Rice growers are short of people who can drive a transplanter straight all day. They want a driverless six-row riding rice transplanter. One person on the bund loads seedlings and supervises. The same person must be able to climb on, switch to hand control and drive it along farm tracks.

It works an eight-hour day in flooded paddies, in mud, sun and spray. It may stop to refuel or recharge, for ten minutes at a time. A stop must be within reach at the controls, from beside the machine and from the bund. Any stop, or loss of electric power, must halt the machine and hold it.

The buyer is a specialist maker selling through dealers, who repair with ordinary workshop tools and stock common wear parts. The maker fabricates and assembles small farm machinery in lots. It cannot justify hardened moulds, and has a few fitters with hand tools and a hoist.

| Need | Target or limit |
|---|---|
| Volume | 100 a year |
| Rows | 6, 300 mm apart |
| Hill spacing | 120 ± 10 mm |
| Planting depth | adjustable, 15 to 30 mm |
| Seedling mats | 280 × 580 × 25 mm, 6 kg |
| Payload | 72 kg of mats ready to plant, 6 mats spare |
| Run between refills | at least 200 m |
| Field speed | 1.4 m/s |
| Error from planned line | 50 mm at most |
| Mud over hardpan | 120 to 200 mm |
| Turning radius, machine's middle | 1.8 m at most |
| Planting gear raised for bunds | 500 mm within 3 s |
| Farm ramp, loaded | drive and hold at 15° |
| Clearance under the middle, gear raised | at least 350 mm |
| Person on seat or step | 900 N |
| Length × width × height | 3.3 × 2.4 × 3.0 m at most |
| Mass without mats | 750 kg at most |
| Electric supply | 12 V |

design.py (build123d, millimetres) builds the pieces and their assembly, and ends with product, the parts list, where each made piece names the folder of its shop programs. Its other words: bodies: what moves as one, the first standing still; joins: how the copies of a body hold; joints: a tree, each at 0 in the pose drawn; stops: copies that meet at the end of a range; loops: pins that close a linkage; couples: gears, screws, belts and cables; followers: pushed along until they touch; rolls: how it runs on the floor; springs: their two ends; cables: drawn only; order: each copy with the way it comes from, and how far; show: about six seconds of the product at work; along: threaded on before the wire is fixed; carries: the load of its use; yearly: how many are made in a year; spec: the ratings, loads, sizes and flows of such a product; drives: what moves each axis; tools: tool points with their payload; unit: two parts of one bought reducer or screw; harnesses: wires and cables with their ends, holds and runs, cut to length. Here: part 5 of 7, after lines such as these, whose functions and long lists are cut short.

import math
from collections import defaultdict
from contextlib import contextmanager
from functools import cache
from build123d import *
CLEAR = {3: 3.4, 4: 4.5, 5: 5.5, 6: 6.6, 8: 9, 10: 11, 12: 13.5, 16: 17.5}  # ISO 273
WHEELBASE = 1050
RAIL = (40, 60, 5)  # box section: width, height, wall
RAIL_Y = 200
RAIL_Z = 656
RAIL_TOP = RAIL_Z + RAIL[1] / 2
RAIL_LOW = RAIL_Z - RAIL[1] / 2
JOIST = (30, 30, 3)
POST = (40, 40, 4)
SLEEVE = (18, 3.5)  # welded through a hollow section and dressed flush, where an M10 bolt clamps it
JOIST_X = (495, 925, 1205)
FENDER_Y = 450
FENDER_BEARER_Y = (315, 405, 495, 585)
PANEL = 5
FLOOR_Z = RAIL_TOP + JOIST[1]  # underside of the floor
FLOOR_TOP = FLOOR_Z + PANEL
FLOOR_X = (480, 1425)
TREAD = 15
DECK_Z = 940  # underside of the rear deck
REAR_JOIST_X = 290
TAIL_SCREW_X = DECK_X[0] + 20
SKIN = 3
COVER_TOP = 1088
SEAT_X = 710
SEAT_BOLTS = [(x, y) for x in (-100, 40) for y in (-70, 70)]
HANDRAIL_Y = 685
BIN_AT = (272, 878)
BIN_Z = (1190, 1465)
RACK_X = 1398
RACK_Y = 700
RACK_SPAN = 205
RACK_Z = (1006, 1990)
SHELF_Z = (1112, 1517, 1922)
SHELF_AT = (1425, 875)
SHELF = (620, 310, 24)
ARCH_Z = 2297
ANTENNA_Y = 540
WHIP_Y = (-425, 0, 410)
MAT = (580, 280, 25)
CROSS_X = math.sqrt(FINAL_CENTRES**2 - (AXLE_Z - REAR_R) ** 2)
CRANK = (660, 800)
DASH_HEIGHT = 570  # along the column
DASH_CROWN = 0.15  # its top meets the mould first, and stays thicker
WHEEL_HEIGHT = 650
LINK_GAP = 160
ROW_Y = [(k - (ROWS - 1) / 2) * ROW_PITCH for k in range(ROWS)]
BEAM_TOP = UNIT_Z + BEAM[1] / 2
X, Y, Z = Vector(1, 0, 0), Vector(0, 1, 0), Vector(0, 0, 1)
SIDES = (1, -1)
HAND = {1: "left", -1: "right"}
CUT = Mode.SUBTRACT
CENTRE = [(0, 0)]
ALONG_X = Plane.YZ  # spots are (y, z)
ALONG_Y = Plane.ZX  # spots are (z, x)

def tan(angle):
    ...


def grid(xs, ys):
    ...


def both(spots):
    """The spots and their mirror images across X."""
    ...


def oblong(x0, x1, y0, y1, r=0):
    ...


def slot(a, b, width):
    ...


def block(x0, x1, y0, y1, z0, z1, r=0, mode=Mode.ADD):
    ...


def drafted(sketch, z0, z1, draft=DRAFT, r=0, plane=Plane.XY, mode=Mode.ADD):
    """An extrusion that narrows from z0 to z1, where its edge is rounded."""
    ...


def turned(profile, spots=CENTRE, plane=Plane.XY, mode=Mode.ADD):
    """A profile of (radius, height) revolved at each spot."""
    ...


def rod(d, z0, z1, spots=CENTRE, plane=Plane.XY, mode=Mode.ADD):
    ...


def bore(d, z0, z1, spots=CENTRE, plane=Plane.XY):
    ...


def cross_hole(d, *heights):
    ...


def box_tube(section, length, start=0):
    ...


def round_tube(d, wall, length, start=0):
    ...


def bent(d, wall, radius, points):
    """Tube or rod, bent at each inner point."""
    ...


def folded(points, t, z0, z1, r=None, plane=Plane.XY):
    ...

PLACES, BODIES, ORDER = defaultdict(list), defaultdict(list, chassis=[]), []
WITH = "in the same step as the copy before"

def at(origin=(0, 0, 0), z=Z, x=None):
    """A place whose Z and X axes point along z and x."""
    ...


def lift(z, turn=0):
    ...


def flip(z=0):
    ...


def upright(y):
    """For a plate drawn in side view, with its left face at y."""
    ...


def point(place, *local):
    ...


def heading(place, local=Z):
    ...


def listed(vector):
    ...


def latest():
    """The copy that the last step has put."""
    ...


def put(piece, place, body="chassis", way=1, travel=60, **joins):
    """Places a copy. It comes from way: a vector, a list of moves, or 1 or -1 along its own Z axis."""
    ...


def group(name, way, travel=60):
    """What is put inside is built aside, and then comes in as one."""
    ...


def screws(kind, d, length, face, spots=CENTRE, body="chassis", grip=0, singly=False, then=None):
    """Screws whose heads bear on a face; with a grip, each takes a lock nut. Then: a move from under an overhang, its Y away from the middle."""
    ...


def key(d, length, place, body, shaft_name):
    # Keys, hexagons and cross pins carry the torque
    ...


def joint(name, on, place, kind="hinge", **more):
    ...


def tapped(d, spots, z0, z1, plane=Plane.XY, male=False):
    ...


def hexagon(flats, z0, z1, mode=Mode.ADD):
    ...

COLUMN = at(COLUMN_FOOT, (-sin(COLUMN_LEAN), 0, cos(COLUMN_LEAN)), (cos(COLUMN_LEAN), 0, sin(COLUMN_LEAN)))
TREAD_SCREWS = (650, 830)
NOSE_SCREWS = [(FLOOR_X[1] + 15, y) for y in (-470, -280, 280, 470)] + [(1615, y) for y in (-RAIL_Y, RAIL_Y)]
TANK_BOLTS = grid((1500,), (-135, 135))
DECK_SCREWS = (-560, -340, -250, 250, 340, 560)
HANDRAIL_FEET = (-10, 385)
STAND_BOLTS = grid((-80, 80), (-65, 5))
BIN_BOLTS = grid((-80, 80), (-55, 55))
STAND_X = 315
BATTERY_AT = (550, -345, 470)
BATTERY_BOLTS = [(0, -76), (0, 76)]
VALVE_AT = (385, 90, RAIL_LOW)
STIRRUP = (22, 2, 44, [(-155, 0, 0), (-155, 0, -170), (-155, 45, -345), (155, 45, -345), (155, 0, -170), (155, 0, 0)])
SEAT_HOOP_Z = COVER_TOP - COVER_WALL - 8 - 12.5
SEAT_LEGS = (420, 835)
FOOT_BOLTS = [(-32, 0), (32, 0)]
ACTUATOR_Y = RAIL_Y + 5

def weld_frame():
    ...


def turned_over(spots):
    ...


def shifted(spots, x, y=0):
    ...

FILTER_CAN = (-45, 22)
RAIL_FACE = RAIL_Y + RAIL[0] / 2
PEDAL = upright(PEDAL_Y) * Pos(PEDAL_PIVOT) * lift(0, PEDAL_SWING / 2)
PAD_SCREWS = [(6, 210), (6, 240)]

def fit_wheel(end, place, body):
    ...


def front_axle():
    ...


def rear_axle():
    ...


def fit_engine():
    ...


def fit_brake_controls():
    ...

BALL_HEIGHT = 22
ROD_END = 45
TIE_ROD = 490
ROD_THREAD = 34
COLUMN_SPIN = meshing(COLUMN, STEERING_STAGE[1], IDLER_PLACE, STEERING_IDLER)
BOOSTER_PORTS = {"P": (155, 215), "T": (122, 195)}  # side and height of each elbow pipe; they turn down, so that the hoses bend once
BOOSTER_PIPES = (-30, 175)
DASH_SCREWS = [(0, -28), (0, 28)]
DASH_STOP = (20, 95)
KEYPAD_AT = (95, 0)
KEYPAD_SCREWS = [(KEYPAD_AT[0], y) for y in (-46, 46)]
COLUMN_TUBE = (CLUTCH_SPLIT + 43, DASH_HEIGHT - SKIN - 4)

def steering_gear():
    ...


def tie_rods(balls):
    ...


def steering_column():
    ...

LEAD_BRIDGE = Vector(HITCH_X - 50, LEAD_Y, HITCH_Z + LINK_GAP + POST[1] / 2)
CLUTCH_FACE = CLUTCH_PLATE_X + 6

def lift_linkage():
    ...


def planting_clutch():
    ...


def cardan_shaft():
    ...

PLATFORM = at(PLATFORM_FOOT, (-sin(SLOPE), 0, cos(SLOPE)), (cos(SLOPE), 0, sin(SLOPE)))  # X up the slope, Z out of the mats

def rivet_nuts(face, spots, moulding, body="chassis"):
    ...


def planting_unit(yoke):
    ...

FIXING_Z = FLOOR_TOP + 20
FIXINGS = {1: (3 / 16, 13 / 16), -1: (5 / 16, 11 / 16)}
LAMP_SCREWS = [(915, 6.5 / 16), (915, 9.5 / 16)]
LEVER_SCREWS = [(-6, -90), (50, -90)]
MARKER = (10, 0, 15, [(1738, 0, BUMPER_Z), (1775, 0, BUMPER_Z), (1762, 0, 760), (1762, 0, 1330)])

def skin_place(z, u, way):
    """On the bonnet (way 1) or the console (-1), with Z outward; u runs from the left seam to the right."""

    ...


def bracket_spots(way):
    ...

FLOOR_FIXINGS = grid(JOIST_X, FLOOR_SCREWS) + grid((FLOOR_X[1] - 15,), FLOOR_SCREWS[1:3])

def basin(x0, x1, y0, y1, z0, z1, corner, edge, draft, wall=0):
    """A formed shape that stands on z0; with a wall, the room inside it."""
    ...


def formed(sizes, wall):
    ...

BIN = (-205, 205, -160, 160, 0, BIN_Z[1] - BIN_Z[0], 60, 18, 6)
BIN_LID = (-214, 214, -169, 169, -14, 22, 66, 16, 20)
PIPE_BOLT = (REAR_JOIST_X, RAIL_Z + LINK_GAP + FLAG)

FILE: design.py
BIN_SCREWS = shifted(BIN_BOLTS, STAND_X - BIN_AT[0])


def bin_body(wall=0):
    """Upside down, with upright ribs that fade out toward the rim."""
    _, x, _, y, _, height, *_, draft = BIN
    with BuildPart() as p:
        add(basin(*BIN, wall))
        for out, half, spots in ((X, x, (-45, 45)), (Y, y, (-90, 0, 90))):
            for s, along in grid(SIDES, spots):
                rib = at(out * s * (half - 18) + Z.cross(out) * along, Z - out * s * tan(draft - 1.5), out * -s - Z * tan(draft - 1.5))
                with BuildPart(mode=Mode.PRIVATE) as bead:
                    rod(32 - 2 * wall, 20, height - 22 - wall)
                    fillet(bead.edges().sort_by(Axis.Z)[-1], 15 - wall)
                add(rib * bead.part)
    return p.part


def make_bin():
    with BuildPart() as p:
        add(bin_body())
        add(bin_body(SKIN), mode=CUT)
        bore(CLEAR[6], BIN[5] - SKIN, BIN[5], BIN_SCREWS)
    return p.part


def make_bin_lid():
    with BuildPart() as p:
        formed(BIN_LID, SKIN)
    return p.part


# ---------------------------------------------------------------- Spare racks and antenna bar

RACK_LEG = (25, 25, 2)
SHELF_ARM = (20, 20, 2)
SHELF_SCREWS = [(RACK_X + s * RACK_SPAN / 2 - SHELF_AT[0], 0) for s in SIDES]
BOX_BOLTS = (-85, 85)
ARCH = (28, 2, 110, [(RACK_X, y, z) for z, y in both([(RACK_Z[1] + 5, RACK_Y), (ARCH_Z, RACK_Y)])])
ARCH_BOLTS = [(RACK_X, -320), (RACK_X, 320)]
ANTENNA_BAR = (40, 25, 3)  # a channel, open below: the screws clamp its web
ANTENNA_BASE = ARCH_Z + 14 + JOIST[1] + ANTENNA_BAR[2]
UNC = {"d": 15.875, "pitch": 2.309}  # 5/8-11


def make_rack_foot():
    with BuildPart() as p:
        box_tube(POST, RACK_SPAN + 45, -(RACK_SPAN + 45) / 2)
        cross_hole(SLEEVE[0] + 0.2, -55, 55)
        bore(CLEAR[8], -30, 30, [(0, x) for x in BOX_BOLTS], ALONG_X)
    return p.part


def make_rack_leg():
    with BuildPart() as p:
        box_tube(RACK_LEG, RACK_Z[1] - RACK_Z[0] - POST[1] - RACK_LEG[1])
    return p.part


def make_rack_head():
    with BuildPart() as p:
        box_tube(RACK_LEG, RACK_SPAN + 25, -(RACK_SPAN + 25) / 2)
        cross_hole(CLEAR[8], *(x for x, _ in FOOT_BOLTS))
        bore(CLEAR[5], -20, 20, [(0, 80)], ALONG_X)
    return p.part


def make_shelf_arm():
    with BuildPart() as p:
        box_tube(SHELF_ARM, 270, RACK_Y + RACK_LEG[0] / 2)
        cross_hole(CLEAR[5], SHELF_AT[1])
    return p.part


def make_rack_tie():
    half = RACK_Y - RACK_LEG[0] / 2
    with BuildPart() as p:
        rod(10, -half, half)
        for s in SIDES:
            bore(5, s * (half - 14), s * half)
    return p.part


def shelf_body(wall=0):
    """Upside down, as it is formed; the mat lies on the two long beads."""
    length, width, height = SHELF
    with BuildPart() as p:
        add(basin(-length / 2, length / 2, -width / 2, width / 2, 0, height, 24, 8, 10, wall))
        for y in (-80, 80):
            drafted(slot((-250, y), (250, y), 36 + 0.63 * wall), height - wall, height - wall - 4, 55, mode=CUT)
    return p.part


def make_shelf():
    with BuildPart() as p:
        add(shelf_body())
        add(shelf_body(4), mode=CUT)
        bore(CLEAR[5], 0, SHELF[2], SHELF_SCREWS)
    return p.part


def make_antenna_arch():
    with BuildPart() as p:
        bent(*ARCH)
        bore(CLEAR[6], ARCH_Z - 15, ARCH_Z + 15, ARCH_BOLTS)
    return p.part


def make_antenna_bar():
    (w, h, wall), half = ANTENNA_BAR, ANTENNA_Y + 35
    with BuildPart() as p:
        block(-w / 2, w / 2, -h / 2, h / 2, -half, half)
        block(wall - w / 2, w / 2 - wall, wall - h / 2, h / 2, -half, half, mode=CUT)
        cross_hole(CLEAR[6], *(y for _, y in ARCH_BOLTS), *WHIP_Y)
        cross_hole(17, -ANTENNA_Y, ANTENNA_Y)
    return p.part


def make_gnss_antenna():
    with BuildPart() as p:
        turned([(0, 0), (24, 0), (26, 28), (70, 42), (76, 46), (76, 58), (66, 70), (40, 79), (0, 82)])
        bore(UNC["d"], 0, 18)
        sockets("Gnss antenna")
    return p.part


def make_antenna_stud():
    with BuildPart() as p:
        rod(UNC["d"], -19, 0)
        hexagon(24, 0, 7)
    return p.part


def whip(height):
    with BuildPart() as p:
        turned([(0, 0), (15, 0), (13, 28), (5, 40), (3, height), (0, height)])
        bore(6, 0, 14)
        sockets("Data whip")
    return p.part


def make_radio_whip():
    return whip(350)


def make_data_whip():
    return whip(215)


def panel_screws(length, z, spots):
    """Wide washers spread their load on the plastic."""
    for k, spot in enumerate(spots):
        put("Washer 6.4x18x1.6", Pos(*spot, z), way=WITH if k else 1, travel=10)
    screws("Button screw", 6, length, lift(z + 1.6), spots)


def fit_deck():
    put("Floor", lift(FLOOR_Z), travel=320)
    for s in SIDES:
        put("Floor mat", Pos(0, s * 470, FLOOR_TOP), glue="Floor-1")
        put("Step tread", at((0, 0, FLOOR_Z + TREAD / 2), Z * s), way=Z)
        panel_screws(20, FLOOR_Z + TREAD, grid(JOIST_X, [s * y for y in TREAD_SCREWS]))
    panel_screws(12, FLOOR_TOP, FLOOR_FIXINGS)
    put("Pedal pad", PEDAL, "brake pedal", -heading(PEDAL, X))
    screws("Bolt", 6, 16, PEDAL * flip(-4), turned_over(PAD_SCREWS), "brake pedal")
    for spot in NOSE_SCREWS[4:]:
        put("Deck spacer", Pos(*spot, RAIL_TOP))
    with group("nose deck", Z, 150):
        deck = put("Nose deck", Pos())
        put("Fuel tank", Pos())
        screws("Bolt", 6, 16, flip(FLOOR_Z), TANK_BOLTS)
        cover_brackets(1)
        for s in SIDES:
            put("Nose mat", at((0, 0, FLOOR_TOP + 1.5), Z * s), way=Z, glue=deck)
    panel_screws(12, FLOOR_TOP, NOSE_SCREWS[:4])
    panel_screws(45, FLOOR_TOP, NOSE_SCREWS[4:])
    cover_brackets(-1)
    for s in SIDES:
        put("Rear fender", upright(s * FENDER_Y), way=Z)
    put("Rear deck", lift(DECK_Z))
    for (number, place), tip in grid(enumerate(PLACES["Stirrup"], 1), (STIRRUP[3][0], STIRRUP[3][-1])):
        put("Guard plug", place * Pos(tip), travel=15, press=f"Stirrup-{number}")
    panel_screws(12, DECK_Z + PANEL, grid((CROSS_X, REAR_JOIST_X), DECK_SCREWS) + both(grid([TAIL_SCREW_X], FENDER_BEARER_Y)))


def cover_brackets(way):
    for u in FIXINGS[way]:
        put("Cover bracket", skin_place(FIXING_Z, u, way), way=Z, travel=20)
    screws("Button screw", 5, 12, flip(FLOOR_Z), bracket_spots(way), then=X * 120 if way < 0 else None)


def fit_covers():
    put("Console", Pos(), way=-X, travel=170)
    put("Foot mat", lift(FLOOR_TOP), travel=20, glue="Floor-1")
    for u in FIXINGS[-1]:
        screws("Button screw", 5, 12, skin_place(FIXING_Z, u, -1))
    dash, wheel = COLUMN * lift(DASH_HEIGHT + 2 * DASH_CROWN), COLUMN_SPIN * lift(WHEEL_HEIGHT)
    put("Dash", Pos(), way=heading(COLUMN), travel=200)
    put("Column shroud", dash, travel=140)
    put("Speed lever base", dash)
    put("Speed lever", dash, "speed lever", WITH)
    put("Keypad", dash * Pos(KEYPAD_AT), travel=50)
    screws("Button screw", 5, 16, dash * lift(8), DASH_SCREWS + LEVER_SCREWS + KEYPAD_SCREWS)
    put("Stop button", dash * Pos(DASH_STOP), travel=50)
    put("Back nut M22", COLUMN * Pos(DASH_STOP) * flip(COLUMN_TUBE[1]), way=[heading(COLUMN) * -80, X * 500])
    joint("speed lever", "chassis", dash * at((22, -92, 28), Y), range=[-25, 25], holds_by=["Speed lever base-1", "Speed lever-1"])
    key(16, 16, wheel * lift(15), "column", "Column shaft-1")
    put("Steering wheel", wheel, "column")
    put("Washer 10.5x30x2.5", wheel * lift(30), "column")
    put("Nut M10", wheel * lift(32.5), "column")
    put("Sighting tip", Pos(MARKER[3][-1]) * lift(-50), press="Sighting rod-1")
    with group("bonnet", [X * 65, Z * 700]):  # comes off by hand, for refuelling
        put("Bonnet", Pos())
        put("Headlamp", Pos(), way=X)
        for z, u in LAMP_SCREWS:
            screws("Button screw", 5, 12, skin_place(z, u, 1) * flip(-SKIN))
    for u in FIXINGS[1]:
        put("Thumb screw", skin_place(FIXING_Z, u, 1), travel=12)
    with group("seat frame", Z, 420):
        plate = put("Seat plate", Pos(SEAT_X, 0, SEAT_HOOP_Z + 12.5))
        for s in SIDES:
            hoop = put("Seat hoop", Pos(0, s * RAIL_Y), way=-1, weld=plate)
            for x in SEAT_LEGS:
                put("Foot plate", Pos(x, s * RAIL_Y, RAIL_TOP), way=-1, weld=hoop)
        put("Heat shield", lift(SEAT_HOOP_Z - 12.5), way=-1, weld=["Seat hoop-1", "Seat hoop-2"])
    screws("Bolt", 8, 16, lift(RAIL_TOP + 5), grid([x + foot for x in SEAT_LEGS for foot, _ in FOOT_BOLTS], (-RAIL_Y, RAIL_Y)), singly=True, then=-Y * 30)
    put("Engine cover", Pos(), travel=380)
    put("Seat", Pos(SEAT_X, 0, COVER_TOP))
    screws("Cap screw", 8, 20, Pos(SEAT_X, 0, COVER_TOP + 8), SEAT_BOLTS)
    with group("tail pipe", [-X * 98, Y * 200]):
        pipe = put("Tail pipe", Pos())
        put("Pipe tab", upright(RAIL_FACE + 4), way=X, weld=pipe)
    screws("Button screw", 6, 12, at((PIPE_BOLT[0], RAIL_FACE + 4, PIPE_BOLT[1]), Y))


def fit_bins():
    with group("handrail", Z, 60):
        back = put("Back rail", Pos())
        for s in SIDES:
            hoop = put("Handrail", Pos(0, s * HANDRAIL_Y), way=Y * s, weld=back)
            for x in HANDRAIL_FEET:
                put("Foot plate", Pos(x, s * HANDRAIL_Y) * lift(DECK_Z + 3, 90), way=-1, weld=hoop)
        put("Receiver arm", REMOTE_FACE, way=-1, weld=hoop)
        put("Remote receiver", REMOTE_FACE)
        screws("Button screw", 6, 12, REMOTE_FACE * flip(-4), REMOTE_SCREWS)
    screws("Cap screw", 8, 20, lift(DECK_Z + 8), grid(HANDRAIL_FEET, [s * HANDRAIL_Y + y for s in SIDES for y, _ in FOOT_BOLTS]), grip=8)
    for s, lid in ((1, "Bin lid"), (-1, "Blue bin lid")):
        stand, middle = Pos(STAND_X, s * BIN_AT[1]) * lift(0, 90 - 90 * s), Pos(BIN_AT[0], s * BIN_AT[1])
        with group(f"{HAND[s]} bin stand", Z):
            moulding = put("Bin stand", stand * lift(DECK_Z + 3))
            rivet_nuts(stand * flip(DECK_Z + 3), turned_over(STAND_BOLTS), moulding)
            rivet_nuts(stand * lift(BIN_Z[0]), BIN_BOLTS, moulding)
        screws("Bolt", 6, 16, stand * flip(DECK_Z), turned_over(STAND_BOLTS))
        tub_name = put("Bin", middle * flip(BIN_Z[1]), way=Z)
        for spot in BIN_BOLTS:
            put("Washer 6.4x18x1.6", stand * Pos(*spot, BIN_Z[0] + SKIN))
        screws("Bolt", 6, 16, stand * lift(BIN_Z[0] + SKIN + 1.6), BIN_BOLTS)
        put(lid, middle * lift(BIN_Z[1] - 1.9), rests=tub_name)


def fit_shelves():
    for s, z in grid(SIDES, SHELF_Z):
        shelf = Pos(SHELF_AT[0], s * SHELF_AT[1], z)
        put("Shelf", shelf * flip(SHELF[2]), way=Z)
        for spot in SHELF_SCREWS:
            put("Button screw M5x35", shelf * Pos(*spot, 4), way=[Z * 62, Y * s * 200])
            put("Nut M5", shelf * Pos(spot) * flip(-SHELF_ARM[1]), way=[-Z * 14, Y * s * 200])


def fit_racks():
    for s in SIDES:
        middle = Pos(RACK_X, s * RACK_Y)
        with group(f"{HAND[s]} rack", Z, 60):
            foot = put("Rack foot", middle * at((0, 0, RACK_Z[0] + POST[1] / 2), X))
            for e in SIDES:
                put("Short sleeve", middle * Pos(e * 55, 0, RACK_Z[0]), weld=foot)
            legs = [put("Rack leg", middle * Pos(e * RACK_SPAN / 2, 0, RACK_Z[0] + POST[1]), weld=foot) for e in SIDES]
            put("Rack head", middle * at((0, 0, RACK_Z[1] - RACK_LEG[1] / 2), X), way=Z, weld=legs)
            for z in SHELF_Z:
                for e, leg in zip(SIDES, legs):
                    put("Shelf arm", at((RACK_X + e * RACK_SPAN / 2, 0, z - 10), Y * s), weld=leg)
        screws("Cap screw", 10, 75, middle * lift(RACK_Z[0] + POST[1]), [(-55, 0), (55, 0)], grip=POST[1] + 10, then=-Y * 60)
    tie = Vector(RACK_X + 80, 0, RACK_Z[1] - RACK_LEG[1] / 2)
    put("Rack tie", at(tie, Y), way=Z)
    for s in SIDES:
        screws("Button screw", 5, 35, at(tie + Y * s * (RACK_Y + RACK_LEG[0] / 2), Y * s))
    with group("antenna arch", Z, 60):
        arch = put("Antenna arch", Pos())
        for s in SIDES:
            put("Foot plate", Pos(RACK_X, s * RACK_Y, RACK_Z[1]), way=-1, weld=arch)
        for spot in ARCH_BOLTS:
            put("Deck spacer", Pos(*spot, ARCH_Z + 14))
        with group("antenna bar", Z, 60):
            top, under = Pos(RACK_X, 0, ANTENNA_BASE), Pos(RACK_X, 0) * flip(ANTENNA_BASE - ANTENNA_BAR[2])
            put("Antenna bar", top * at((0, 0, -ANTENNA_BAR[1] / 2), Y))
            for s in SIDES:
                put("Gnss antenna", top * Pos(0, s * ANTENNA_Y))
                put("Antenna stud", under * Pos(0, -s * ANTENNA_Y))
            for y in WHIP_Y:
                put("Radio whip" if y < 0 else "Data whip", top * Pos(0, y))
            screws("Button screw", 6, 12, under, [(0, -y) for y in WHIP_Y])
        screws("Bolt", 6, 75, lift(ANTENNA_BASE), ARCH_BOLTS, grip=ANTENNA_BASE - ARCH_Z + 14)
    screws("Bolt", 8, 40, Pos(RACK_X, 0, RACK_Z[1] + 5), grid([x for x, _ in FOOT_BOLTS], (-RACK_Y, RACK_Y)), grip=30, singly=True, then=-Y * 40)


def load_mats():
    for number, (s, z) in enumerate(grid(SIDES, SHELF_Z), 1):
        put("Seedling mat", Pos(SHELF_AT[0] - MAT[0] / 2, s * SHELF_AT[1], z + 8), travel=30, rests=f"Shelf-{number}")
    for number, y in enumerate(ROW_Y, 1):
        put("Seedling mat", PLATFORM * Pos(0, y, 3), "traverse", heading(PLATFORM, X), 600, rests=f"Lane-{number}")



BOX = Pos(1440, -870, 897)
BOX_SIZE = (153.5, 150, 164)  # half length, half width, height of the walls
BOX_SHEET = 2
BOX_END = 3
BOX_RIM = 12
GASKET = (3, 2)  # free, squeezed
LID_Z = BOX_SIZE[2] + BOX_SHEET + GASKET[1]
LID_PLAY = 0.3
BOX_FLOOR = BOX * lift(BOX_SHEET)
BOX_FIXINGS = [(RACK_Z[0] + POST[1] / 2 - BOX.position.Z, RACK_X + x - BOX.position.X) for x in BOX_BOLTS]
BOX_SCREWS = [(-95, 153), (95, 153)]
VENTS = [(-65, 95), (65, 95)]
GLAND_AT = (-100, 108)
COAX_GLAND_AT = (126, 110)
BUTTON_AT = (115, -60)
BOARD = (160, 100, 1.6)
BOARD_AT = (45, 80)
BOARD_HOLES = grid((-75, 0, 75), (-45, 45))
STANDOFF = 8
MODULES = {"Servo drive": (-100, -55), "Computer": (0, -62), "Rtk receiver": (98, -62)}
MODULE_EARS = [(0, -68), (0, 68)]
POWER_FACE = at((0, -RAIL_Y - RAIL[0] / 2 - 4, 560), -Y, -Z)
POWER_UNITS = {"Fuse box": (0, 370), "Converter": (0, 218)}
REMOTE_STEP = 16  # the arm is cranked forward, clear of the lowered platform
REMOTE_FACE = at((HANDRAIL_FEET[0] + 12.5 + REMOTE_STEP, -860, 1214), -X, Y)
REMOTE_SCREWS = [(-60, 0), (60, 0)]
BATTERY_HEIGHT = 160
LEDGE = 16
VALVE_BOLTS = [(0, -25), (0, 25)]
LAMP_SOCKET = (900, 0.5)
LEVER_SOCKET = (22, -90)
BRIDGE_HEIGHT = 7
BRIDGES = {  # for cable ties: the copy and spot that each is welded to, the way it stands out, the way of the bundle
    **{f"r{k + 1}": ("Frame rail-2", (1281 - 148 * k, -RAIL_Y - RAIL[0] / 2, RAIL_Z), -Y, X) for k in range(5)},
    **{name: ("Nose joist-1", (FLOOR_X[1] - 30, y, FLOOR_Z - 15), -X, Y) for name, y in (("nose", -460), ("split", -350), ("column", -235))},
    **{f"x{k}": ("Floor joist-1", (JOIST_X[0] - 15, y, FLOOR_Z - 15), -X, Y) for k, y in enumerate((-150, 0), 1)},
    **{f"d{k + 1}": ("Deck joist-2", (REAR_JOIST_X - 15, -330 - 180 * k, DECK_Z - 15), -X, Y) for k in range(3)},
    **{name: (f"Floor joist-{k}", (JOIST_X[k - 1], y, RAIL_TOP), -Z, X) for name, k, y in (("p2", 3, 155), ("c1", 3, 122), ("c2", 2, 115), ("f1", 3, 88), ("f2", 2, 80))},
    **{name: (f"Engine bearer-{k}", (CRANK[0] + x, 72, RAIL_LOW), Z, X) for name, k, x in (("c3", 2, 110), ("c4", 1, -110))},
    "t1": ("Engine bearer-1", (CRANK[0] - 110, 98, RAIL_LOW - 8), -Z, X),
    "p1": ("Frame rail-1", (WHEELBASE, RAIL_Y - RAIL[0] / 2, RAIL_Z), -Y, X),
    "left": ("Frame rail-1", (325, RAIL_Y, RAIL_LOW), -Z, X),
    "cross": ("Battery tray-1", (BATTERY_AT[0] + 10, -RAIL_Y - RAIL[0] / 2 - 3, RAIL_Z), -Y, X),
    "d4": ("Deck joist-1", (CROSS_X, -760, DECK_Z - JOIST[1]), -Z, X),
}

PLUGS = {  # width, height (none if round) and depth in the socket
    "Deutsch 2": (11, 16, 14), "Deutsch 4": (15.5, 16, 14), "Deutsch 6": (20, 16, 14), "Deutsch 8": (24.5, 16, 14), "Deutsch 12": (33.5, 16, 14),
    "M8 3": (11, None, 7), "M12 4": (15, None, 9), "M12 power 4": (18, None, 9), "SMA": (8, None, 4),
    "pluggable 5.08 2": (10.2, 15, 8), "pluggable 5.08 4": (20.3, 15, 8), "Micro-Fit 2x1": (6.9, 3.9, 6), "Micro-Fit 2x2": (6.9, 6.9, 6), "Micro-Fit 2x3": (9.9, 6.9, 6),
}
STUD_BOSS, NIPPLE = 6, 14
SOCKETS = {  # on each bought unit: kind, and a place on its face with Z outward and X along the row of pins
    "Battery": {name: ("ring M6", at((x, y, BATTERY_HEIGHT), Z, way)) for name, x, y, way in (("start", 75, 40, X), ("earth", 75, -15, X), ("plus", -75, 40, -X), ("minus", -75, -15, -X))},
    "Engine": {"start": ("ring M6", at((150, -100, 20), -Y, -Z)), "earth": ("ring M6", at((125, -50, -55), X, -Z)), "plug": ("Deutsch 6", at((-125, -70, -30), -X)),
               "fuel": ("fitting", at((125, 80, -70), X))},
    "Fuse box": {"plus": ("ring M6", at((-25, 35, 50), Z, -X)), "minus": ("ring M6", at((20, 5, 50), Z, -X)), "out": ("ring M6", at((-20, -40, 50), Z, -Y)), "return": ("ring M6", at((20, -40, 50), Z, -Y)),
                 "plug": ("Deutsch 12", at((-45, 0, 24), -X)), "hold": ("Deutsch 4", at((-45, -40, 24), -X))},
    "Converter": {"plus": ("ring M6", at((-20, 35, 40), Z, Y)), "minus": ("ring M6", at((20, 35, 40), Z, Y)), "plug": ("Deutsch 2", at((-45, 0, 24), -X))},
    "Servo drive": {"supply": ("pluggable 5.08 2", Pos(-18, 35, 35)), "motor": ("pluggable 5.08 4", Pos(0, -15, 35)), "encoder": ("Micro-Fit 2x3", Pos(20, 20, 35)), "bus": ("Micro-Fit 2x2", Pos(24, 48, 35)),
                    "off": ("Micro-Fit 2x1", Pos(-22, 8, 35))},
    "Computer": {"bus": ("Micro-Fit 2x2", Pos(-20, 45, 40)), "keys": ("Micro-Fit 2x3", Pos(-25, 10, 40)), "LTE": ("SMA", Pos(25, -10, 40)), "WLAN": ("SMA", Pos(25, -40, 40))},
    "Rtk receiver": {"bus": ("Micro-Fit 2x2", Pos(-22, 45, 35)), "left": ("SMA", Pos(22, 10, 35)), "right": ("SMA", Pos(22, -15, 35)), "radio": ("SMA", Pos(22, -40, 35))},
    "Stop button": {"plug": ("ferrule", flip(-36))},
    "Keypad": {"plug": ("M12 4", flip())},
    "Proximity switch": {"plug": ("M8 3", lift(35))},
    "Remote receiver": {"plug": ("Deutsch 4", at((0, 82, 30), Y))},
    "Attitude sensor": {"plug": ("M12 4", at((22, 0, 16), X)), "next": ("M12 4", at((-22, 0, 16), -X))},
    "Float sensor": {"plug": ("M12 4", Pos(32, 0, BEAM_TOP - 34))},
    "Lift valve": {"plug": ("Deutsch 4", Pos(-14, 0, 75)), "P": ("fitting", at((30, -22, 14), X)), "T": ("fitting", at((30, 22, 14), X)), "A": ("fitting", at((0, -35, 34), -Y))},
    "Planting clutch": {"plug": ("Deutsch 2", at((51, 0, CLUTCH_FACE + 50), X))},
    "Actuator case": {"plug": ("Deutsch 8", at((28, -35, 0), -X))},
    "Brake case": {"plug": ("M12 4", at((0, 25, 150), Y))},
    "Angle sensor": {"plug": ("M8 3", at((16, 0, 14), X))},
    "Speed lever base": {"plug": ("M8 3", Pos(LEVER_SOCKET) * flip())},
    "Servo case": {"motor": ("M12 power 4", at((0, -42, -120), -Y)), "encoder": ("M12 4", at((0, -42, -160), -Y))},
    "Headlamp": {"plug": ("Deutsch 2", skin_place(*LAMP_SOCKET, 1) * flip())},
    "Gnss antenna": {"plug": ("SMA", Pos(42, 0) * flip(31))},
    "Radio whip": {"plug": ("SMA", at((13.5, 0, 12), X))},
    "Data whip": {"plug": ("SMA", at((13.5, 0, 12), X))},
    "Hst case": {"P": ("fitting", at((-26, -60, 155), X)), "T": ("fitting", at((-45, -62, 112), -X)), "S": ("fitting", at((-80, 84, 92), X))},
    "Oil filter": {"S": ("fitting", at((FILTER_CAN[0] - 29, FILTER_CAN[1], 22), -X))},
    "Booster case": {port: ("fitting", Pos(BOOSTER_PIPES[0], y) * flip(BOOSTER_PIPES[1])) for port, (y, _) in BOOSTER_PORTS.items()},
    "Cylinder barrel": {"A": ("fitting", at((110, 38, 0), -X))},
    "Fuel tank": {"tap": ("fitting", at((1447, 85, 750), -X))},
}


def sockets(piece):
    for kind, place in SOCKETS[piece].values():
        with BuildPart(mode=Mode.PRIVATE) as socket:
            if kind == "ring M6":
                turned([(0, -3), (8, -3), (8, STUD_BOSS), (3, STUD_BOSS), (3, STUD_BOSS + 10), (0, STUD_BOSS + 10)])
                hexagon(10, STUD_BOSS + 2, STUD_BOSS + 7)
            elif kind == "fitting":
                hexagon(17, -3, NIPPLE)
            else:
                w, h, depth = PLUGS[kind]
                for grow, z, mode in ((2, -3, Mode.ADD), (0.2, depth + 0.5, CUT)):
                    if h:
                        block(-w / 2 - grow, w / 2 + grow, -h / 2 - grow, h / 2 + grow, z, depth + 1.5, mode=mode)
                    else:
                        rod(w + 2 * grow, z, depth + 1.5, mode=mode)
        add(place * socket.part)


def module(piece, width, height, fins=0):
    """A sealed case, 120 long, on two ears."""
    with BuildPart() as p:
        block(-width / 2, width / 2, -60, 60, 0, height, 5)
        block(-20, 20, -75, 75, 0, 3, 5)
        for z in range(fins):
            block(width / 2 - 6, width / 2, -60, 60, 6 + 6 * z, 9 + 6 * z, mode=CUT)
        bore(CLEAR[4], 0, 3, MODULE_EARS)
        sockets(piece)
    return p.part


def make_servo_drive():
    return module("Servo drive", 76, 35)


def make_computer():
    return module("Computer", 84, 40, 5)


def make_rtk_receiver():
    return module("Rtk receiver", 76, 35)


def make_fuse_box():
    return module("Fuse box", 90, 50)


def make_converter():
    return module("Converter", 90, 40, 5)


def make_battery():
    with BuildPart() as p:
        block(-97, 97, -65, 65, 0, BATTERY_HEIGHT, 5)
        block(-85, 85, -77, 77, 0, LEDGE)
        bore(7, 0, LEDGE, BATTERY_BOLTS)
        sockets("Battery")
    return p.part


def make_battery_clamp():
    with BuildPart() as p:
        folded([(65.5, LEDGE), (90, LEDGE), (90, 0)], 3, -30, 30, plane=ALONG_X)
        bore(CLEAR[6], LEDGE, LEDGE + 3, BATTERY_BOLTS[1:])
    return p.part


def make_tie_bridge():
    with BuildPart() as p:
        block(-12, 12, 0, BRIDGE_HEIGHT, -2, 2, 0.5)
        block(-4, 4, 0, 3.5, -2, 2, mode=CUT)
    return p.part


def make_power_plate():
    with BuildPart() as p:
        block(-110, 45, 140, 447, -4, 0, 6)
        bore(4, -4, 0, [spot for middle in POWER_UNITS.values() for spot in shifted(MODULE_EARS, *middle)])
    return p.part


def make_lift_valve():
    with BuildPart() as p:
        block(-30, 30, -35, 35, 0, 48, 3)
        block(-30, 30, -16, 16, 48, 75, 8)
        bore(CLEAR[6], 0, 48, VALVE_BOLTS)
        sockets("Lift valve")
    return p.part


def make_attitude_sensor():
    with BuildPart() as p:
        block(-22, 22, -32, 32, 0, 4, 5)
        block(-22, 22, -19, 19, 0, 28, 5)
        bore(CLEAR[4], 0, 4, VALVE_BOLTS)
        sockets("Attitude sensor")
    return p.part


def make_keypad():
    """Raise, lower, plant, automatic, start and lamp."""
    with BuildPart() as p:
        block(-24, 24, -54, 54, 0, 8, 10)
        block(-24, 24, -38, 38, 0, 16, 6)
        rod(17, 16, 18, grid((-11, 11), (-24, 0, 24)))
        bore(CLEAR[5], 0, 8, shifted(KEYPAD_SCREWS, -KEYPAD_AT[0]))
        sockets("Keypad")
    return p.part


def make_remote_receiver():
    with BuildPart() as p:
        block(-94, 94, -82, 82, 0, 46, 10)
        drafted(oblong(-96, 96, -84, 84, 12), 46, 60, 3, 4)
        bore(6, 0, 10, REMOTE_SCREWS)
        sockets("Remote receiver")
    return p.part


def make_receiver_arm():
    with BuildPart() as p:
        folded([(-90, -4), (104, -4), (140, REMOTE_STEP - 4), (200, REMOTE_STEP - 4)], 4, -30, 30, plane=Plane.XZ)
        block(-80, 187, -30, 30, -4, REMOTE_STEP, 6, Mode.INTERSECT)
        bore(CLEAR[6], -4, 0, REMOTE_SCREWS)
    return p.part


def make_control_box():
    """Its ends and its rim are welded on with continuous seams."""
    (x, y, z), t = BOX_SIZE, BOX_SHEET
    with BuildPart() as p:
        folded([(-y, z), (-y, 0), (y, 0), (y, z)], t, -x, x, plane=ALONG_X)
        bore(4.2, 0, t, shifted(BOARD_HOLES, *BOARD_AT))
        bore(CLEAR[4], 0, t, [spot for middle in MODULES.values() for spot in shifted(MODULE_EARS, *middle)])
        bore(40.4, 0, t, [GLAND_AT])
        bore(CLEAR[8], y - t, y, BOX_FIXINGS, ALONG_Y)
        bore(16.4, y - t, y, [COAX_GLAND_AT], ALONG_Y)
        bore(22.4, -y, t - y, [BUTTON_AT], ALONG_Y)  # IEC 60947-5-1
    return p.part


def make_box_end():
    (_, y, z), t = BOX_SIZE, BOX_SHEET
    with BuildPart() as p:
        block(t - y, y - t, t, z, -BOX_END, 0)
        fillet(p.edges().filter_by(Axis.Z).group_by(Axis.Y)[0], t)
        bore(5, -BOX_END, 0, BOX_SCREWS)
        bore(50, -BOX_END, 0, VENTS)
    return p.part


def box_frame(inset, t):
    x, y, _ = BOX_SIZE
    with BuildPart() as p:
        block(inset - x, x - inset, inset - y, y - inset, 0, t)
        block(BOX_RIM - x, x - BOX_RIM, BOX_RIM - y, y - BOX_RIM, 0, t, 3, CUT)
    return p.part


def make_box_rim():
    return box_frame(0, BOX_SHEET)


def make_box_gasket():
    return box_frame(3, GASKET[0])


def make_box_cover():
    """Its skirt sheds water past the gasket; the inboard one is short, so that it slides out from under the shelf."""
    x, y, t = BOX_SIZE[0] + LID_PLAY, BOX_SIZE[1] + LID_PLAY, BOX_SHEET
    with BuildPart() as p:
        folded([(-x, LID_Z - 22), (-x, LID_Z), (x, LID_Z), (x, LID_Z - 22)], t, t + 0.5 - y, y - t - 0.5, plane=Plane.XZ)
        folded([(-y, LID_Z - 22), (-y, LID_Z), (y, LID_Z), (y, LID_Z - 12)], t, t + 0.5 - x, x - t - 0.5, plane=ALONG_X)
        bore(CLEAR[5], -x - t, x + t, BOX_SCREWS, ALONG_X)
    return p.part


def make_louvre_vent():
    with BuildPart() as p:
        turned([(22, -5.5), (25, -5.5), (25, 0), (32, 0), (29, 5), (0, 5), (0, 2), (22, 2)])
        for y in range(-16, 17, 8):
            block(abs(y) / 2 - 20, 20 - abs(y) / 2, y - 2, y + 2, 0, 5, mode=CUT)
    return p.part


def make_stop_button():
    with BuildPart() as p:
        turned([(0, -36), (11, -36), (11, 0), (15, 0), (15, 10), (9, 12), (9, 18), (20, 20), (19, 28), (0, 32)])
    return p.part


def gland(d, hole):
    with BuildPart() as p:
        turned([(0, -12), (d / 2, -12), (d / 2, 0.65 * d), (0.38 * d, 0.8 * d), (0, 0.8 * d)])
        hexagon(d + 4, 0, 4)
        hexagon(d + 3, 0.4 * d, 0.62 * d)
        bore(hole, -12, d)
    return p.part


def make_harness_gland():
    return gland(40, 26)


def make_coax_gland():
    return gland(16, 8)


def make_back_nut(d):
    with BuildPart() as p:
        hexagon(d + 6, 0, 5)
        bore(d, 0, 5)
    return p.part


def make_standoff():
    with BuildPart() as p:
        round_tube(4.2, 0.6, STANDOFF)
    return p.part


def make_control_board():
    with BuildPart() as p:
        block(-BOARD[0] / 2, BOARD[0] / 2, -BOARD[1] / 2, BOARD[1] / 2, 0, BOARD[2], 3)
        bore(3.2, 0, BOARD[2], BOARD_HOLES)
    return p.part


def through_wall(piece, d, place):
    put(piece, place, travel=50)
    put(f"Back nut M{d}", place * flip(-BOX_SHEET), travel=40)


def fit_electrics():
    put("Battery", Pos(BATTERY_AT), way=X, travel=210)
    for turn in (0, 180):
        put("Battery clamp", Pos(BATTERY_AT) * lift(0, turn), way=X, travel=140)
    screws("Button screw", 6, 45, Pos(BATTERY_AT) * flip(-3), BATTERY_BOLTS, grip=LEDGE + 6, then=X * 120)
    for piece, middle in POWER_UNITS.items():
        put(piece, POWER_FACE * Pos(middle))
        screws("Cap screw", 4, 10, POWER_FACE * Pos(*middle, 3), MODULE_EARS)
    for piece, s, d, length, height, grip in (("Lift valve", 1, 6, 60, 48, 52), ("Attitude sensor", -1, 4, 10, 4, 0)):
        place = Pos(VALVE_AT[0], s * VALVE_AT[1], VALVE_AT[2])
        put(piece, place)
        screws("Cap screw", d, length, place * lift(height), VALVE_BOLTS, grip=grip, then=-X * 55)


def fit_control_box():
    x, y, z = BOX_SIZE
    board = BOX * Pos(*BOARD_AT, STANDOFF)
    with group("control box", -Y, 320):
        box = put("Control box", BOX)
        ends = [put("Box end", BOX * at((s * x, 0, 0), X * s, Y * s), weld=box) for s in SIDES]
        put("Box rim", BOX * lift(z), weld=[box, *ends])
        for (s, wall), spot in grid(zip(SIDES, ends), VENTS):
            put("Louvre vent", BOX * at((s * x, *spot), X * s), glue=wall)  # bedded in PU sealant
        for k, spot in enumerate(BOARD_HOLES):
            put("Standoff M3x8", board * Pos(*spot, -STANDOFF), way=WITH if k else -1, travel=10, press=box)
        put("Control board", board)
        screws("Cap screw", 3, 6, board * lift(BOARD[2]), BOARD_HOLES)
        for piece, middle in MODULES.items():
            put(piece, BOX_FLOOR * Pos(middle))
            screws("Cap screw", 4, 10, BOX_FLOOR * Pos(*middle, 3), MODULE_EARS, grip=3 + BOX_SHEET)
        through_wall("Harness gland", 40, BOX * Pos(GLAND_AT) * flip())
        through_wall("Coax gland", 16, BOX * at((COAX_GLAND_AT[1], y, COAX_GLAND_AT[0]), Y))
        through_wall("Stop button", 22, BOX * at((BUTTON_AT[1], -y, BUTTON_AT[0]), -Y))
    screws("Bolt", 8, 65, BOX * at((0, y + POST[0], 0), Y, Z), BOX_FIXINGS, grip=POST[0] + BOX_SHEET)


def close_control_box():
    with group("box cover", [Z * 11, -Y * 320]):
        cover = put("Box cover", BOX)
        put("Box gasket", BOX * lift(LID_Z - GASKET[0]), way=-1, glue=cover)
    for s in SIDES:
        screws("Button screw", 5, 12, BOX * at((s * (BOX_SIZE[0] + LID_PLAY + BOX_SHEET), 0, 0), X * s, Y * s), BOX_SCREWS)


# ---------------------------------------------------------------- Harnesses and hoses


def end(copy, port="plug", **more):
    piece, _, number = copy.rpartition("-")
    kind, local = SOCKETS[piece][port]
    place = PLACES[piece][int(number) - 1] * local
    out, row = heading(place), heading(place, X)
    height = {"ring M6": STUD_BOSS, "fitting": NIPPLE, "ferrule": 0}[kind] if kind not in PLUGS else PLUGS[kind][2] + 1.5
    if kind == "ring M6":
        out, row = row, out
    return {"on": copy, "by": kind, "at": listed(point(place, 0, 0, height)), "out": listed(out), "row": listed(row), **more}


def fork(spot, along, **more):
    return {"at": listed(spot), "along": listed(Vector(along).normalized()), **more}


def tie(copy, spot, along, **more):
    return fork(spot, along, tie=copy, **more)


def bridges(d, *names):
    """Ties round a bundle of diameter d on the frame's bridges."""
    numbers = {name: k for k, name in enumerate(BRIDGES, 1)}
    early = dict.fromkeys(("c3", "r5", "cross"), {"after": AXLES_FITTED})  # under the engine and behind the battery
    return {name: tie(f"Tie bridge-{numbers[name]}", Vector(spot) + out * (BRIDGE_HEIGHT + d / 2 + 0.3), along, **early.get(name, {})) for name, (_, spot, out, along) in BRIDGES.items() if name in names}


def braided(*via):
    return {"via": list(via), "cover": "braid"}


def line(name, after, first, last, way, holds=None, **conductors):
    """One cable or hose between two ends."""
    return {"name": name, "after": after, "ends": {"a": first, "b": last}, "holds": holds or {}, "runs": [["a", *way, "b"]], **conductors}

def power_leads():
    def lead(name, first, last, way, net, wire, amps):
        return line(name, ELECTRICS_FITTED, end(*first), end(*last), way, wires=[[net, "a.1", "b.1", wire, amps]])

    return [
        lead("Starter lead", ("Battery-1", "start"), ("Engine-1", "start"), [365, [700, -280, 660], [770, -200, 705], [805, -130, 735]], "BAT", "16 mm2 red", 40),
        lead("Earth lead", ("Battery-1", "earth"), ("Engine-1", "earth"), [505, [700, -345, 630], [800, -240, 605], [825, -150, 615], [810, -70, 670]], "GND", "16 mm2 black", 40),
        lead("Supply lead", ("Battery-1", "plus"), ("Fuse box-1", "plus"), [90, [425, -292, 632]], "BAT", "16 mm2 red", 50),
        lead("Return lead", ("Battery-1", "minus"), ("Fuse box-1", "minus"), [190, [410, -335, 635], [380, -295, 610]], "GND", "16 mm2 black", 50),
        lead("Converter lead", ("Fuse box-1", "out"), ("Converter-1", "plus"), [58], "VSW", "10 mm2 red", 38),
        lead("Converter return", ("Fuse box-1", "return"), ("Converter-1", "minus"), [58], "GND", "10 mm2 black", 38),
    ]


def hoses():
    def hose(name, first, last, way, kind="compact hydraulic hose DN8, 215 bar", d=13.5):
        return line(name, COLUMN_FITTED, end(*first), end(*last), way, bridges(d, *(stop for stop in way if isinstance(stop, str))), cables=[{"kind": kind, "d": d, "from": "a", "to": "b"}])

    return [
        hose("Suction hose", ("Oil filter-1", "S"), ("Hst case-1", "S"), [110], "suction hose 12x19 NBR", 19),
        hose("Pressure hose", ("Hst case-1", "P"), ("Booster case-1", "P"), [220, "p1", 165, "p2", 180]),
        hose("Carry-over hose", ("Booster case-1", "T"), ("Lift valve-1", "P"), [180, "c1", 290, "c2", 175, "c3", 230, "c4", 125]),
        hose("Return hose", ("Lift valve-1", "T"), ("Hst case-1", "T"), [132, "t1", 260]),
        hose("Lift hose", ("Lift valve-1", "A"), ("Cylinder barrel-1", "A"), [490, [365, -25, 690], [280, -62, 715], [150, -62, 715]]),
        hose("Fuel hose", ("Fuel tank-1", "tap"), ("Engine-1", "fuel"), [255, [1360, 88, 735], "f1", 290, "f2", 145], "fuel hose 5x10 NBR", 10),
    ]


BUS = [("+12V", "red"), ("GND", "black"), ("CANH", "yellow"), ("CANL", "green")]


def bus_leads():
    def lead(ref, unit, amps, way):
        cores = [[net, str(pin), str(pin), colour, amps if pin < 3 else 0.05] for pin, (net, colour) in enumerate(BUS, 1)]
        cable = {"kind": "4x0.25 twisted pair cable", "d": 4.4, "from": "a", "to": "b", "cores": cores}
        return line(f"{unit} lead", "@control box", {"board": "Control board-1", "ref": ref, "keyed": "all three sockets are one bus"}, end(f"{unit}-1", "bus"), way, cables=[cable])

    return [lead("J4", "Servo drive", 0.2, [160]), lead("J5", "Computer", 1, [140]), lead("J6", "Rtk receiver", 0.35, [115])]


def screened(size, d, first, last, nets, pin=1, amps=0.05):
    cores = [[net, str(pin + k), str(1 + k), colour, amps * (net != "PE")] for k, (net, colour) in enumerate(zip(nets, ("brown", "white", "blue", "black")))]
    return {"kind": f"{len(nets)}x{size} screened cable", "d": d, "from": first, "to": last, "cores": cores}


def sensor_leads():
    """The bus goes on from the chassis's attitude sensor to the lift's, along the link's pin, and from there to the float's."""
    cable = [screened(0.25, 5.3, "a", "b", [net for net, _ in BUS]) | {"kind": "4x0.25 screened robot cable"}]
    pin = {"pin": tie("Tower pin-2", (CROSS_X, -20, RAIL_Z + LINK_GAP + 13), Y)}
    bar = {"bar": tie(f"Tie bridge-{len(BRIDGES) + 1}", LEAD_BRIDGE + Z * (BRIDGE_HEIGHT + 3), X)}
    return [
        line("Lift lead", UNIT_FITTED, end("Attitude sensor-2", "next"), end("Attitude sensor-1"), [420, [225, 40, 790], "pin", 275], pin, cables=cable),
        line("Float lead", UNIT_FITTED, end("Attitude sensor-1", "next"), end("Float sensor-1"), [315, "bar", 210, [-546, -75, 500]], bar, cables=cable),
    ]


def antenna_harness():
    bar_x, bar_z, leg = RACK_X + 24, ANTENNA_BASE - 12, (RACK_X + RACK_SPAN / 2, RACK_LEG[0] / 2 + 4 - RACK_Y)
    aerials = {"left": ("Gnss antenna-1", "Rtk receiver-1"), "LTE": ("Data whip-2", "Computer-1"), "WLAN": ("Data whip-1", "Computer-1"), "radio": ("Radio whip-1", "Rtk receiver-1"), "right": ("Gnss antenna-2", "Rtk receiver-1")}
    ends = {name: end(aerial) for name, (aerial, _) in aerials.items()}
    ends |= {f"{name} in": end(unit, name, fitted_in_place=True, keyed="coloured sleeves") for name, (_, unit) in aerials.items()}
    holds = {f"b{k}": tie("Antenna bar-1", (bar_x, y, bar_z), Y) for k, y in enumerate((460, 330, -80, -490), 1)}
    holds |= {f"l{k}": tie("Rack leg-3", (*leg, z), Z) for k, z in enumerate((1850, 1600, 1350, 1160), 1)}
    holds |= {
        "bend": tie("Antenna arch-1", (RACK_X + 18, -585, ARCH_Z), Y),
        "arch": tie("Antenna arch-1", (RACK_X + 18, -RACK_Y, 2130), Z),
        "gland": fork(point(BOX, COAX_GLAND_AT[1], BOX_SIZE[1], COAX_GLAND_AT[0]), Y, by="Coax gland-1"),
        "fan": fork(point(BOX, COAX_GLAND_AT[1] - 10, 20, 120), Y),
    }
    runs = [
        ["left", 100, "b1", 135, "b2", 425, "b3", 425, "b4", 110, "bend"],
        ["LTE", 105, "b2"],
        ["WLAN", 105, "b3"],
        ["radio", 90, "b4"],
        ["right", 95, "bend"],
        braided("bend", 245, [RACK_X + 20, -668, 2265], "arch", 310, [1460, -678, 2000], "l1", 260, "l2", 260, "l3", 200, "l4", 190, [1535, -665, 1065], "gland", 135, "fan"),
        ["fan", 110, "left in"],
        ["fan", 135, "right in"],
        ["fan", 160, "radio in"],
        ["fan", 150, "LTE in"],
        ["fan", 180, "WLAN in"],
    ]
    cables = [{"kind": "coax RG174", "d": 2.8, "from": name, "to": f"{name} in"} for name in aerials]
    return {"name": "Antennas", "after": BOX_FITTED, "ends": ends, "holds": holds, "runs": runs, "cables": cables}


def main_harness():
    threaded = {"fitted_in_place": True}
    ends = {name: {"board": "Control board-1", "ref": ref, **threaded} for name, ref in (("power", "J1"), ("outputs", "J2"), ("inputs", "J3"))}
    ends |= {f"drive {port}": end("Servo drive-1", port, **threaded) for port in ("supply", "motor", "encoder", "off")}
    ends |= {
        "stop": end("Stop button-1", pitch=10), "motor": end("Servo case-1", "motor"), "encoder": end("Servo case-1", "encoder"),
        "angle": end("Angle sensor-1"), "lever": end("Speed lever base-1"), "lamp": end("Headlamp-1"), "speed": end("Brake case-1"),
        "hst": end("Actuator case-1"), "brake": end("Actuator case-2"), "engine": end("Engine-1"), "valve": end("Lift valve-1"),
        "attitude": end("Attitude sensor-2"), "clutch": end("Planting clutch-1"), "fuses": end("Fuse box-1"), "converter": end("Converter-1"),
        "remote": end("Remote receiver-1", **threaded), "dash stop": end("Stop button-2", pitch=10), "keypad": end("Keypad-1"), "keys": end("Computer-1", "keys", keyed="coloured sleeves", **threaded),
        "pedal": end("Proximity switch-1"), "dogs": end("Proximity switch-2", keyed="coloured sleeves"), "hold": end("Fuse box-1", "hold"),
    }
    holds = bridges(25, "nose", "split") | bridges(19, "r1", "r2", "r3", "r4", "r5", "cross", "column") | bridges(6, "d1", "d2", "d3", "d4", "left") | bridges(13, "x1", "x2")
    holds |= {
        "fan": fork(point(BOX, *GLAND_AT, 50), Z),
        "gland": fork(point(BOX, *GLAND_AT, -10), Z, by="Harness gland-1"),
        "post": tie("Rack post-2", (RACK_X - 34, -RACK_Y, 755), Z),
        "tube": tie("Column tube-1", point(COLUMN, 0, -22, 420), heading(COLUMN)),
        "rear": fork((430, -246, 690), X),
        "tower": tie("Tower post-4", (REAR_JOIST_X, -224, 800), Z),
    }
    runs = [
        braided("fan", 60, "gland", 160, "post", 300, [1368, -665, 690], [1374, -580, 680], "nose", 110, "split", 190, [1355, -260, 672], "r1", 155, "r2", 155, "r3", 155, "r4", 155, "r5", 135, "cross", 140, "rear", 85, "fuses"),
        ["fan", 125, "power"],
        ["fan", 170, "outputs"],
        braided("fan", 260, "inputs"),
        ["fan", 155, "drive supply"],
        ["fan", 290, [1340, -800, 1020], [1340, -905, 1025], "drive motor"],
        ["fan", 175, "drive encoder"],
        ["fan", 245, "stop"],
        ["fan", 185, "drive off"],
        ["fan", 210, "keys"],
        ["nose", 200, "pedal"],
        ["rear", 125, "hold"],
        braided("split", 116, "column"),
        ["column", 240, [1376, -160, 735], [1374, -150, 805], "motor"],
        ["column", 225, "encoder"],
        ["column", 310, [1340, -110, 700], [1270, -60, 670], "angle"],
        braided("column", 515, [1340, -120, 760], [1250, -90, 940], "tube"),
        ["tube", 180, "lever"],
        ["tube", 185, "keypad"],
        ["column", 615, [1340, -120, 760], [1290, -110, 1000], "dogs"],
        ["tube", 230, "dash stop"],
        braided("column", 560, [1385, -165, 750], [1470, -150, 850], [1565, -125, 895], [1596, -70, 895], "lamp"),
        ["r2", 305, [1060, -240, 690], [985, -205, 700], [950, -160, 680], "speed"],
        braided("rear", 250, "converter"),
        braided("rear", 215, "tower", 190, "d1", 190, "d2", 190, "d3", 220, "d4", 290, [40, -760, DECK_Z], "remote"),
        braided("cross", 195, "x1", 155, "x2"),
        braided("x1", 130, "engine"),
        braided("x1", 370, "brake"),
        ["x1", 305, "attitude"],
        braided("x2", 170, "valve"),
        braided("x2", 425, "clutch"),
        braided("x2", 330, "left", 160, "hst"),
    ]
    wires = [
        ["+12V", "fuses.1", "power.1", "AWG18 red", 2],
        ["VSW", "fuses.2", "power.2", "AWG16 orange", 6],
        ["VSW", "fuses.3", "power.3", "AWG16 orange", 6],
        *(["GND", f"fuses.{pin}", f"power.{pin}", "AWG16 black", 4.7] for pin in (4, 5, 6)),
        ["STOP1", "fuses.7", "stop.1", "AWG20 yellow", 0.4],
        ["STOP2", "stop.2", "dash stop.1", "AWG20 yellow", 0.4],
        ["STOP3", "dash stop.2", "remote.3", "AWG20 yellow", 0.4],
        ["COIL", "remote.4", "fuses.8", "AWG20 yellow", 0.4],
        ["+12V", "fuses.9", "remote.1", "AWG20 red", 0.1],
        ["GND", "fuses.10", "remote.2", "AWG20 black", 0.1],
        ["IGNITION", "fuses.11", "engine.1", "AWG20 orange", 2],
        ["START", "outputs.8", "engine.2", "AWG20 white", 0.2],
        ["RPM", "inputs.20", "engine.3", "AWG20 grey", 0.01],
        ["+48V", "converter.1", "drive supply.1", "AWG14 red", 9],
        ["GND", "converter.2", "drive supply.2", "AWG14 blue", 9],
        ["CLUTCH_FEED", "outputs.10", "clutch.1", "AWG18 orange", 2.5],
        ["CLUTCH", "outputs.5", "clutch.2", "AWG18 violet", 2.5],
        ["VALVE_FEED", "outputs.11", "valve.1", "AWG18 orange", 1.5],
        ["RAISE", "outputs.6", "valve.2", "AWG20 green", 1.5],
        ["LOWER", "outputs.7", "valve.3", "AWG20 blue", 1.5],
        ["LAMP_FEED", "outputs.12", "lamp.1", "AWG18 orange", 1.5],
        ["LAMP", "outputs.9", "lamp.2", "AWG20 brown", 1.5],
    ]
    for unit, motor, sensor in (("hst", 1, 7), ("brake", 3, 10)):
        wires += [[f"{unit.upper()}_{side}", f"outputs.{motor + k}", f"{unit}.{1 + k}", f"AWG18 {colour}", 3] for k, (side, colour) in enumerate((("A", "red"), ("B", "black")))]
        wires += [[net, f"inputs.{sensor + k}", f"{unit}.{3 + k}", f"AWG22 {colour}", 0.01] for k, (net, colour) in enumerate((("+5V", "pink"), (f"{unit.upper()}_POS", "white"), ("GND", "brown")))]
        wires += [["HOLD", "fuses.12", f"{unit}.6", "AWG22 yellow", 0.4], ["GND", f"hold.{3 + motor // 2}", f"{unit}.7", "AWG22 black", 0.4]]
    cables = [
        screened(1.5, 8.5, "drive motor", "motor", ("U", "V", "W", "PE"), amps=7.5),
        screened(0.25, 5.3, "drive encoder", "encoder", ("+5V", "GND", "DATA+", "DATA-")),
        screened(0.25, 5.3, "inputs", "attitude", [net for net, _ in BUS], 16),
        screened(0.25, 5.3, "keys", "keypad", ("+12V", "GND", "CAN2H", "CAN2L")),
        screened(0.34, 4.8, "hold", "pedal", ("VSW", "HOLD"), amps=0.8),
        screened(0.25, 4.4, "drive off", "dogs", ("MANUAL", "GND")),
        *(screened(0.25, 4.8, "inputs", unit, ("+5V", unit.upper(), "GND"), pin) for unit, pin in (("angle", 1), ("lever", 4), ("speed", 13))),
    ]
    return {"name": "Main", "after": BOX_FITTED, "ends": ends, "holds": holds, "runs": runs, "wires": wires, "cables": cables}


# ---------------------------------------------------------------- The whole machine, in the order of its assembly


def assemble():
    weld_frame()
    tie_rods(steering_gear())
    wheels = front_axle() + rear_axle()
    planting_clutch()
    stages = [latest()]
    fit_engine()
    fit_brake_controls()
    yoke = cardan_shaft()
    lift_linkage()
    fit_electrics()
    stages.append(latest())
    fit_deck()
    steering_column()
    stages.append(latest())
    fit_racks()
    fit_control_box()
    stages.append(latest())
    close_control_box()
    fit_shelves()
    fit_covers()
    fit_bins()
    for wheel in wheels:
        fit_wheel(*wheel)
    planting_unit(yoke)
    stages.append(latest())
    load_mats()
    return stages


AXLES_FITTED, ELECTRICS_FITTED, COLUMN_FITTED, BOX_FITTED, UNIT_FITTED = assemble()

DC01, S235, S355, C45, SHAFT_STEEL, GEAR_STEEL = "steel DC01", "mild steel S235", "structural steel S355", "steel C45", "alloy steel 42CrMo4", "case-hardening steel 16MnCr5"
STAINLESS, BLADE_STEEL, SPRING_STEEL, IRON = "stainless steel 304", "stainless steel 420", "spring steel", "ductile iron"
A356, AL6061, AL6063, AL5052 = "aluminium A356", "aluminium 6061-T6", "aluminium 6063-T6", "aluminium 5052-H32"
ASA, PP, HDPE, ACETAL, EPDM, RUBBER_NR, FOAM = "ASA", "PP", "HDPE", "acetal (POM)", "rubber EPDM", "rubber NR", "foam"
BLACK, WHITE, GREY, DARK, BLUE_PAINT = "black paint", "#e9e6dc paint", "#9a9b98 paint", "dark grey paint", "#24459c paint"
BODY_WHITE, BOARD_WHITE, CREAM, DECK_GREY, FLOAT_GREY = "#f1f0ea plastic", "#d5d8da plastic", "#ebe4d0 plastic", "#c4c6c4 plastic", "#a39a88 plastic"
BLUE, PALE_BLUE, RUBBER, STEEL, ZINC, CASTING, BRIGHT_ALLOY = "#2552b0 plastic", "#6f8fd0 plastic", "black rubber", "steel", "zinc steel", "aluminium", "aluminium"

ENGINE = "petrol engine (motor) 8.3 kW at 3600 rpm with silencer, 12 V starter and 40 A alternator"
HST = "hydrostatic transmission 10 cc: variable pump that springs back to neutral, piston motor, 210 bar; 4 cc gear pump with 150 bar relief valve"
BRAKE = "wet multi-disc brake 120 N m with cam shaft and speed sensor"
ACTUATOR = "electric linear actuator 12 V 3 A, 750 N, 80 mm stroke, with potentiometer, limit switches and a 5 W clutch that frees the rod without current"
BEVEL_SET = "lapped bevel reducer set m3.5 12/36, case-hardened, hexagon bores 17 and 30"
HUB_SET = "lapped bevel reducer set m4 12/36, case-hardened, hexagon bores 19 and 30"
BALL_JOINT = "angle ball joint DIN 71802 19 M14, the outer socket with left-hand thread"
STUD_THREAD = tapped(14, CENTRE, -BALL_HEIGHT, -BALL_HEIGHT - 12, male=True)
SOCKET_THREAD = tapped(14, CENTRE, ROD_END, ROD_END - 28, ALONG_X)
BOOSTER = "hydraulic steering booster (torque generator) 150 bar on both ports, for a series circuit, with a relief valve that limits its assist to 25 N m, and elbow pipes"
SERVO = "AC servo motor 48 V 400 W 1.27 N m with encoder and planetary reducer 30:1"
CYLINDER = "hydraulic cylinder 40/25 x 190, single acting, 140 bar"
PLANTING_CLUTCH = "hill-spacing gearbox with selector knob, torque limiter 90 N m and solenoid single-position clutch 12 V 30 W"  # it parks its output at one angle, with the rotors level
CARDAN = "telescopic cardan shaft 150 N m with two universal joints and guard sleeve"
TRAVERSE_SCREW = "self-reversing lead screw 20 x 28, stroke 280, with follower nut"
SPEED_LEVER = "hand throttle lever with friction brake and 5 V Hall sensor"
FEED_RATCHET = "one-way roller clutch, bore 12, with lever, return spring and stop"
FEELER = "linear position sensor with sprung plunger, stroke 60, 12 V, CAN with end resistor, IP67"
PLUNGER = "sprung indexing plunger M8, pin 5, stroke 6"
CONTROL_THREAD = tapped(6, CENTRE, ACTUATOR_Y - 10.5, ACTUATOR_Y - 28)

PIECES = {
    "Frame rail": {"folder": "frame_rail", "material": S355, "finish": BLACK},
    "Floor joist": {"folder": "floor_joist", "material": S355, "finish": WHITE},
    "Steering plate": {"folder": "steering_plate", "material": S235, "finish": BLACK},
    "Nose joist": {"folder": "nose_joist", "material": S355, "finish": BLACK},
    "Clutch plate": {"folder": "clutch_plate", "material": S235, "finish": BLACK},
    "Ram bearer": {"folder": "ram_bearer", "material": S355, "finish": BLACK},
    "Ram lug": {"folder": "ram_lug", "material": S355, "finish": BLACK},
    "Rail sleeve": {"folder": "rail_sleeve", "material": S355, "finish": BLACK},
    "Short sleeve": {"folder": "short_sleeve", "material": S355, "finish": WHITE},
    "Valve bearer": {"folder": "valve_bearer", "material": S235, "finish": BLACK},
    "Battery tray": {"folder": "battery_tray", "material": S235, "finish": BLACK},
    "Power plate": {"folder": "power_plate", "material": S235, "finish": BLACK},
    "Engine bearer": {"folder": "engine_bearer", "material": S235, "finish": BLACK},
    "Tower post": {"folder": "tower_post", "material": S355, "finish": BLACK},
    "Deck joist": {"folder": "deck_joist", "material": S355, "finish": WHITE},
    "Outrigger hanger": {"folder": "outrigger_hanger", "material": S355, "finish": WHITE},
    "Outrigger": {"folder": "outrigger", "material": S355, "finish": WHITE},
    "Actuator lug": {"folder": "actuator_lug", "material": S235, "finish": BLACK},
    "Floor bearer": {"folder": "floor_bearer", "material": S355, "finish": BLACK},
    "Short bearer": {"folder": "short_bearer", "material": S355, "finish": BLACK},
    "Left stringer": {"folder": "left_stringer", "material": S235, "finish": WHITE},
    "Wing plate": {"folder": "wing_plate", "material": S235, "finish": WHITE},
    "Riser rung": {"folder": "riser_rung", "material": S235, "finish": WHITE},
    "Row pointer": {"folder": "row_pointer", "material": S235, "finish": WHITE},
    "Stirrup": {"folder": "stirrup", "material": S235, "finish": WHITE},
    "Stirrup tread": {"folder": "stirrup_tread", "material": S235, "finish": GREY},
    "Rack post": {"folder": "rack_post", "material": S355, "finish": WHITE},
    "Post cap": {"folder": "post_cap", "material": S235, "finish": WHITE},
    "Right stringer": {"folder": "right_stringer", "material": S235, "finish": WHITE},
    "Bumper": {"folder": "bumper", "material": S235, "finish": WHITE},
    "Sighting rod": {"folder": "sighting_rod", "material": S235, "finish": BLACK},
    "Tie bridge": {"folder": "tie_bridge", "material": S235, "finish": BLACK},
    "Steering case": {"folder": "steering_case", "material": A356, "finish": CASTING},
    "Sector shaft": {"folder": "sector_shaft", "material": SHAFT_STEEL, "finish": STEEL},
    "Pitman arm": {"folder": "pitman_arm", "material": S355, "finish": BLACK},
    "Steering sector": {"folder": "steering_sector", "material": SHAFT_STEEL, "finish": STEEL},
    "Steering pinion": {"folder": "steering_pinion", "material": GEAR_STEEL, "finish": STEEL},
    "Tie rod": {"folder": "tie_rod", "material": C45, "finish": BLACK, "threads": tapped(14, CENTRE, -4, -ROD_THREAD, male=True) + tapped(14, CENTRE, TIE_ROD + 4, TIE_ROD + ROD_THREAD, male=True)},
    "Gearbox case": {"folder": "gearbox_case", "material": A356, "finish": CASTING},
    "Gearbox lid": {"folder": "gearbox_lid", "material": A356, "finish": CASTING},
    "Ring gear": {"folder": "ring_gear", "material": GEAR_STEEL, "finish": STEEL},
    "Countershaft": {"folder": "countershaft", "material": GEAR_STEEL, "finish": STEEL},
    "Counter gear": {"folder": "counter_gear", "material": GEAR_STEEL, "finish": STEEL},
    "Bearing carrier": {"folder": "bearing_carrier", "material": AL6061, "finish": BRIGHT_ALLOY},
    "Output shaft": {"folder": "output_shaft", "material": SHAFT_STEEL, "finish": STEEL},
    "Input pinion": {"folder": "input_pinion", "material": GEAR_STEEL, "finish": STEEL},
    "Front axle case": {"folder": "front_axle_case", "material": IRON, "finish": DARK},
    "Front half shaft": {"folder": "front_half_shaft", "material": SHAFT_STEEL, "finish": STEEL},
    "Knuckle": {"folder": "knuckle", "material": IRON, "finish": DARK},
    "Kingpin": {"folder": "kingpin", "material": SHAFT_STEEL, "finish": STEEL},
    "Steering arm": {"folder": "steering_arm", "material": S355, "finish": BLACK},
